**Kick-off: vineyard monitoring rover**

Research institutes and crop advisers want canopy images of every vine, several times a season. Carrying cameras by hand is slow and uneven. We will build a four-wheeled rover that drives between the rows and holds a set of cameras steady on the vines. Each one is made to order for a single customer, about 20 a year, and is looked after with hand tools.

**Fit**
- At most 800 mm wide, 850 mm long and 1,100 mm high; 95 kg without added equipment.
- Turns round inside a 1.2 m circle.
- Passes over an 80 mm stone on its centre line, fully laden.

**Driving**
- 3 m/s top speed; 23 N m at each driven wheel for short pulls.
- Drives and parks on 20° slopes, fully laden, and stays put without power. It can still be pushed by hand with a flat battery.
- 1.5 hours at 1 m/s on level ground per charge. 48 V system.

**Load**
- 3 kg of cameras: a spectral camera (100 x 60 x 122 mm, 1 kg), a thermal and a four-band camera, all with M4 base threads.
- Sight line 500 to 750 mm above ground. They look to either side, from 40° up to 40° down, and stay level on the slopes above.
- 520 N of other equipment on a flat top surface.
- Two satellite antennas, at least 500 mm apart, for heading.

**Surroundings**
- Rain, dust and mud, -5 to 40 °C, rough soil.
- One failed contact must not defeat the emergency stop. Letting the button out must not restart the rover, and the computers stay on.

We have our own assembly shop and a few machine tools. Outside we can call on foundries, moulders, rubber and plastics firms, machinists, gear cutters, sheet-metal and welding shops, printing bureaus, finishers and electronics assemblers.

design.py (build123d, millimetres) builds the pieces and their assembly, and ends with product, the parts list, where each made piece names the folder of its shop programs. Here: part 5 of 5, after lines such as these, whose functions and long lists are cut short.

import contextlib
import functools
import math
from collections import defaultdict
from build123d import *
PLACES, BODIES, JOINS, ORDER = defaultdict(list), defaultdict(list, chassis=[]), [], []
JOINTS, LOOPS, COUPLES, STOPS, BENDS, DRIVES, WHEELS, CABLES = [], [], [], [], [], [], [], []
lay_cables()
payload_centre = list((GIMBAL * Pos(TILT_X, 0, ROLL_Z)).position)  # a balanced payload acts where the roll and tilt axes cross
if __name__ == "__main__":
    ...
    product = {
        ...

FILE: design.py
        # 48 V, 60 A: battery with its own fuse, plug, 0.1 m of lead, main fuse, main switch, two contactors in series, fuse block, and back by the bus bar. Every lead that
        # only the main fuse guards is of 10 mm2. Four servo drives (20 A fuses) each give their motor up to 35 A and take 13 A at most from the battery.
        # Precharge, with a 5 A fuse at each end: the second stop channel switches 4.7 ohm across the second contactor (11 A at most). The link's 2.5 mF reach 90 % in 30 ms,
        # even against 1 A of load; then that contactor closes. Otherwise the resistor is cut out after 0.3 s. The drives' logic does not hang on the link.
        # 48 V, 7.5 A, behind the contactors: gimbal outlet and one 5 mm lead (2 x 0.75 mm2 and a CAN pair) to the gimbal controller. A motor's 13 A peak in its
        # 0.55 ohm winding is 93 W, so all three at peak take 6 A from this rail, and 0.7 A at their rated 4.4 A. The charging socket has its own 15 A fuse.
        # 12 V, 20 A: converter, fused and fed from ahead of the contactors. Accessory fuses: computer (3 A, fuse 5), stop board (2 A, fuse 5), the drives' logic (0.9 A, fuse 3),
        # fan (0.4 A, fuse 2), payload outlet (4.2 A, fuse 7.5, leads of 0.75 mm2) for network switch and image computer. Router and laser scanner: plugs of the stop board.
        # 24 V, 1.6 A: release converter, fed from ahead of the contactors (fuse 3) or, with a flat pack, by any 12 to 60 V battery at the release socket. The key of the
        # brake switch makes the release relay put all four brakes (1.5 A) on this rail, and opens both stop channels: the rover can then be pushed, but not driven.
        # Wheel motors, brakes (24 V, 0.4 A), Hall sensors and encoders: one 8 mm hybrid lead from each servo drive's terminals, plugged at the motor on the other side.
        # CAN: computer, bus adapter, the four drives, gimbal outlet, gimbal controller. Between the drives, the same lead carries the stop board's two enable lines.
        # Stop button: each of its two contacts holds one relay of the stop board, which feeds one contactor and one enable line. Either channel cuts all seven drives, the
        # brakes close, and the computers stay on. The restart button charges a capacitor while it is held, through both contactors' mirror contacts, and
        # pulls the relays in only as it is let go: a welded contactor, a stuck button or a shorted lead gives no start.
        # Gimbal motors with their encoders, and the cradle sensor: one plugged lead each from the gimbal controller.
        # Cameras: white network leads, the spectral camera's by way of the camera supply. That feeds the trigger box, which gives each camera 12 V and
        # passes the spectral camera's frame pulse to the other two. Inertial unit, scanner, router and data sockets: computer. Antennas: router and satellite receiver.
        "cables": CABLES,
        "order": ORDER,
        # The dowels' seats are drilled and reamed through the mating piece, screwed on in its place, and the pieces are numbered as a set.
        "tolerances": {"together": [["Pivot bracket", "Chassis plate"], ["Motor housing", "Planet carrier"], ["Motor housing", "End shield"]]},
        "show": [{"move": {"roll": 600}, "seconds": 1.5}, {"move": {"pan": 30, "tilt": 35}, "seconds": 1}, {"move": {"roll": 900, "camera roll": 20, "tilt": -60}, "seconds": 1.2},
                 {"move": {"pan": 160, "camera roll": -25, "tilt": 10}, "seconds": 1.5}, {"move": {"roll": 1300, "pan": 0, "camera roll": 0, "tilt": 0}, "seconds": 1.5}],
        "carries": [{"on": ["Payload plate-1"], "newtons": 520}],
        "spec": {"grams": 85000,
                 "size": [None, 720, 950], "volts": 48,
                 "loads": [{"on": "Camera plate-1", "newtons": 30, "way": [0, 0, -1], "at": payload_centre},
                           *({"joint": wheel, "newton_metres": 23} for wheel, _ in WHEELS)]},
    }
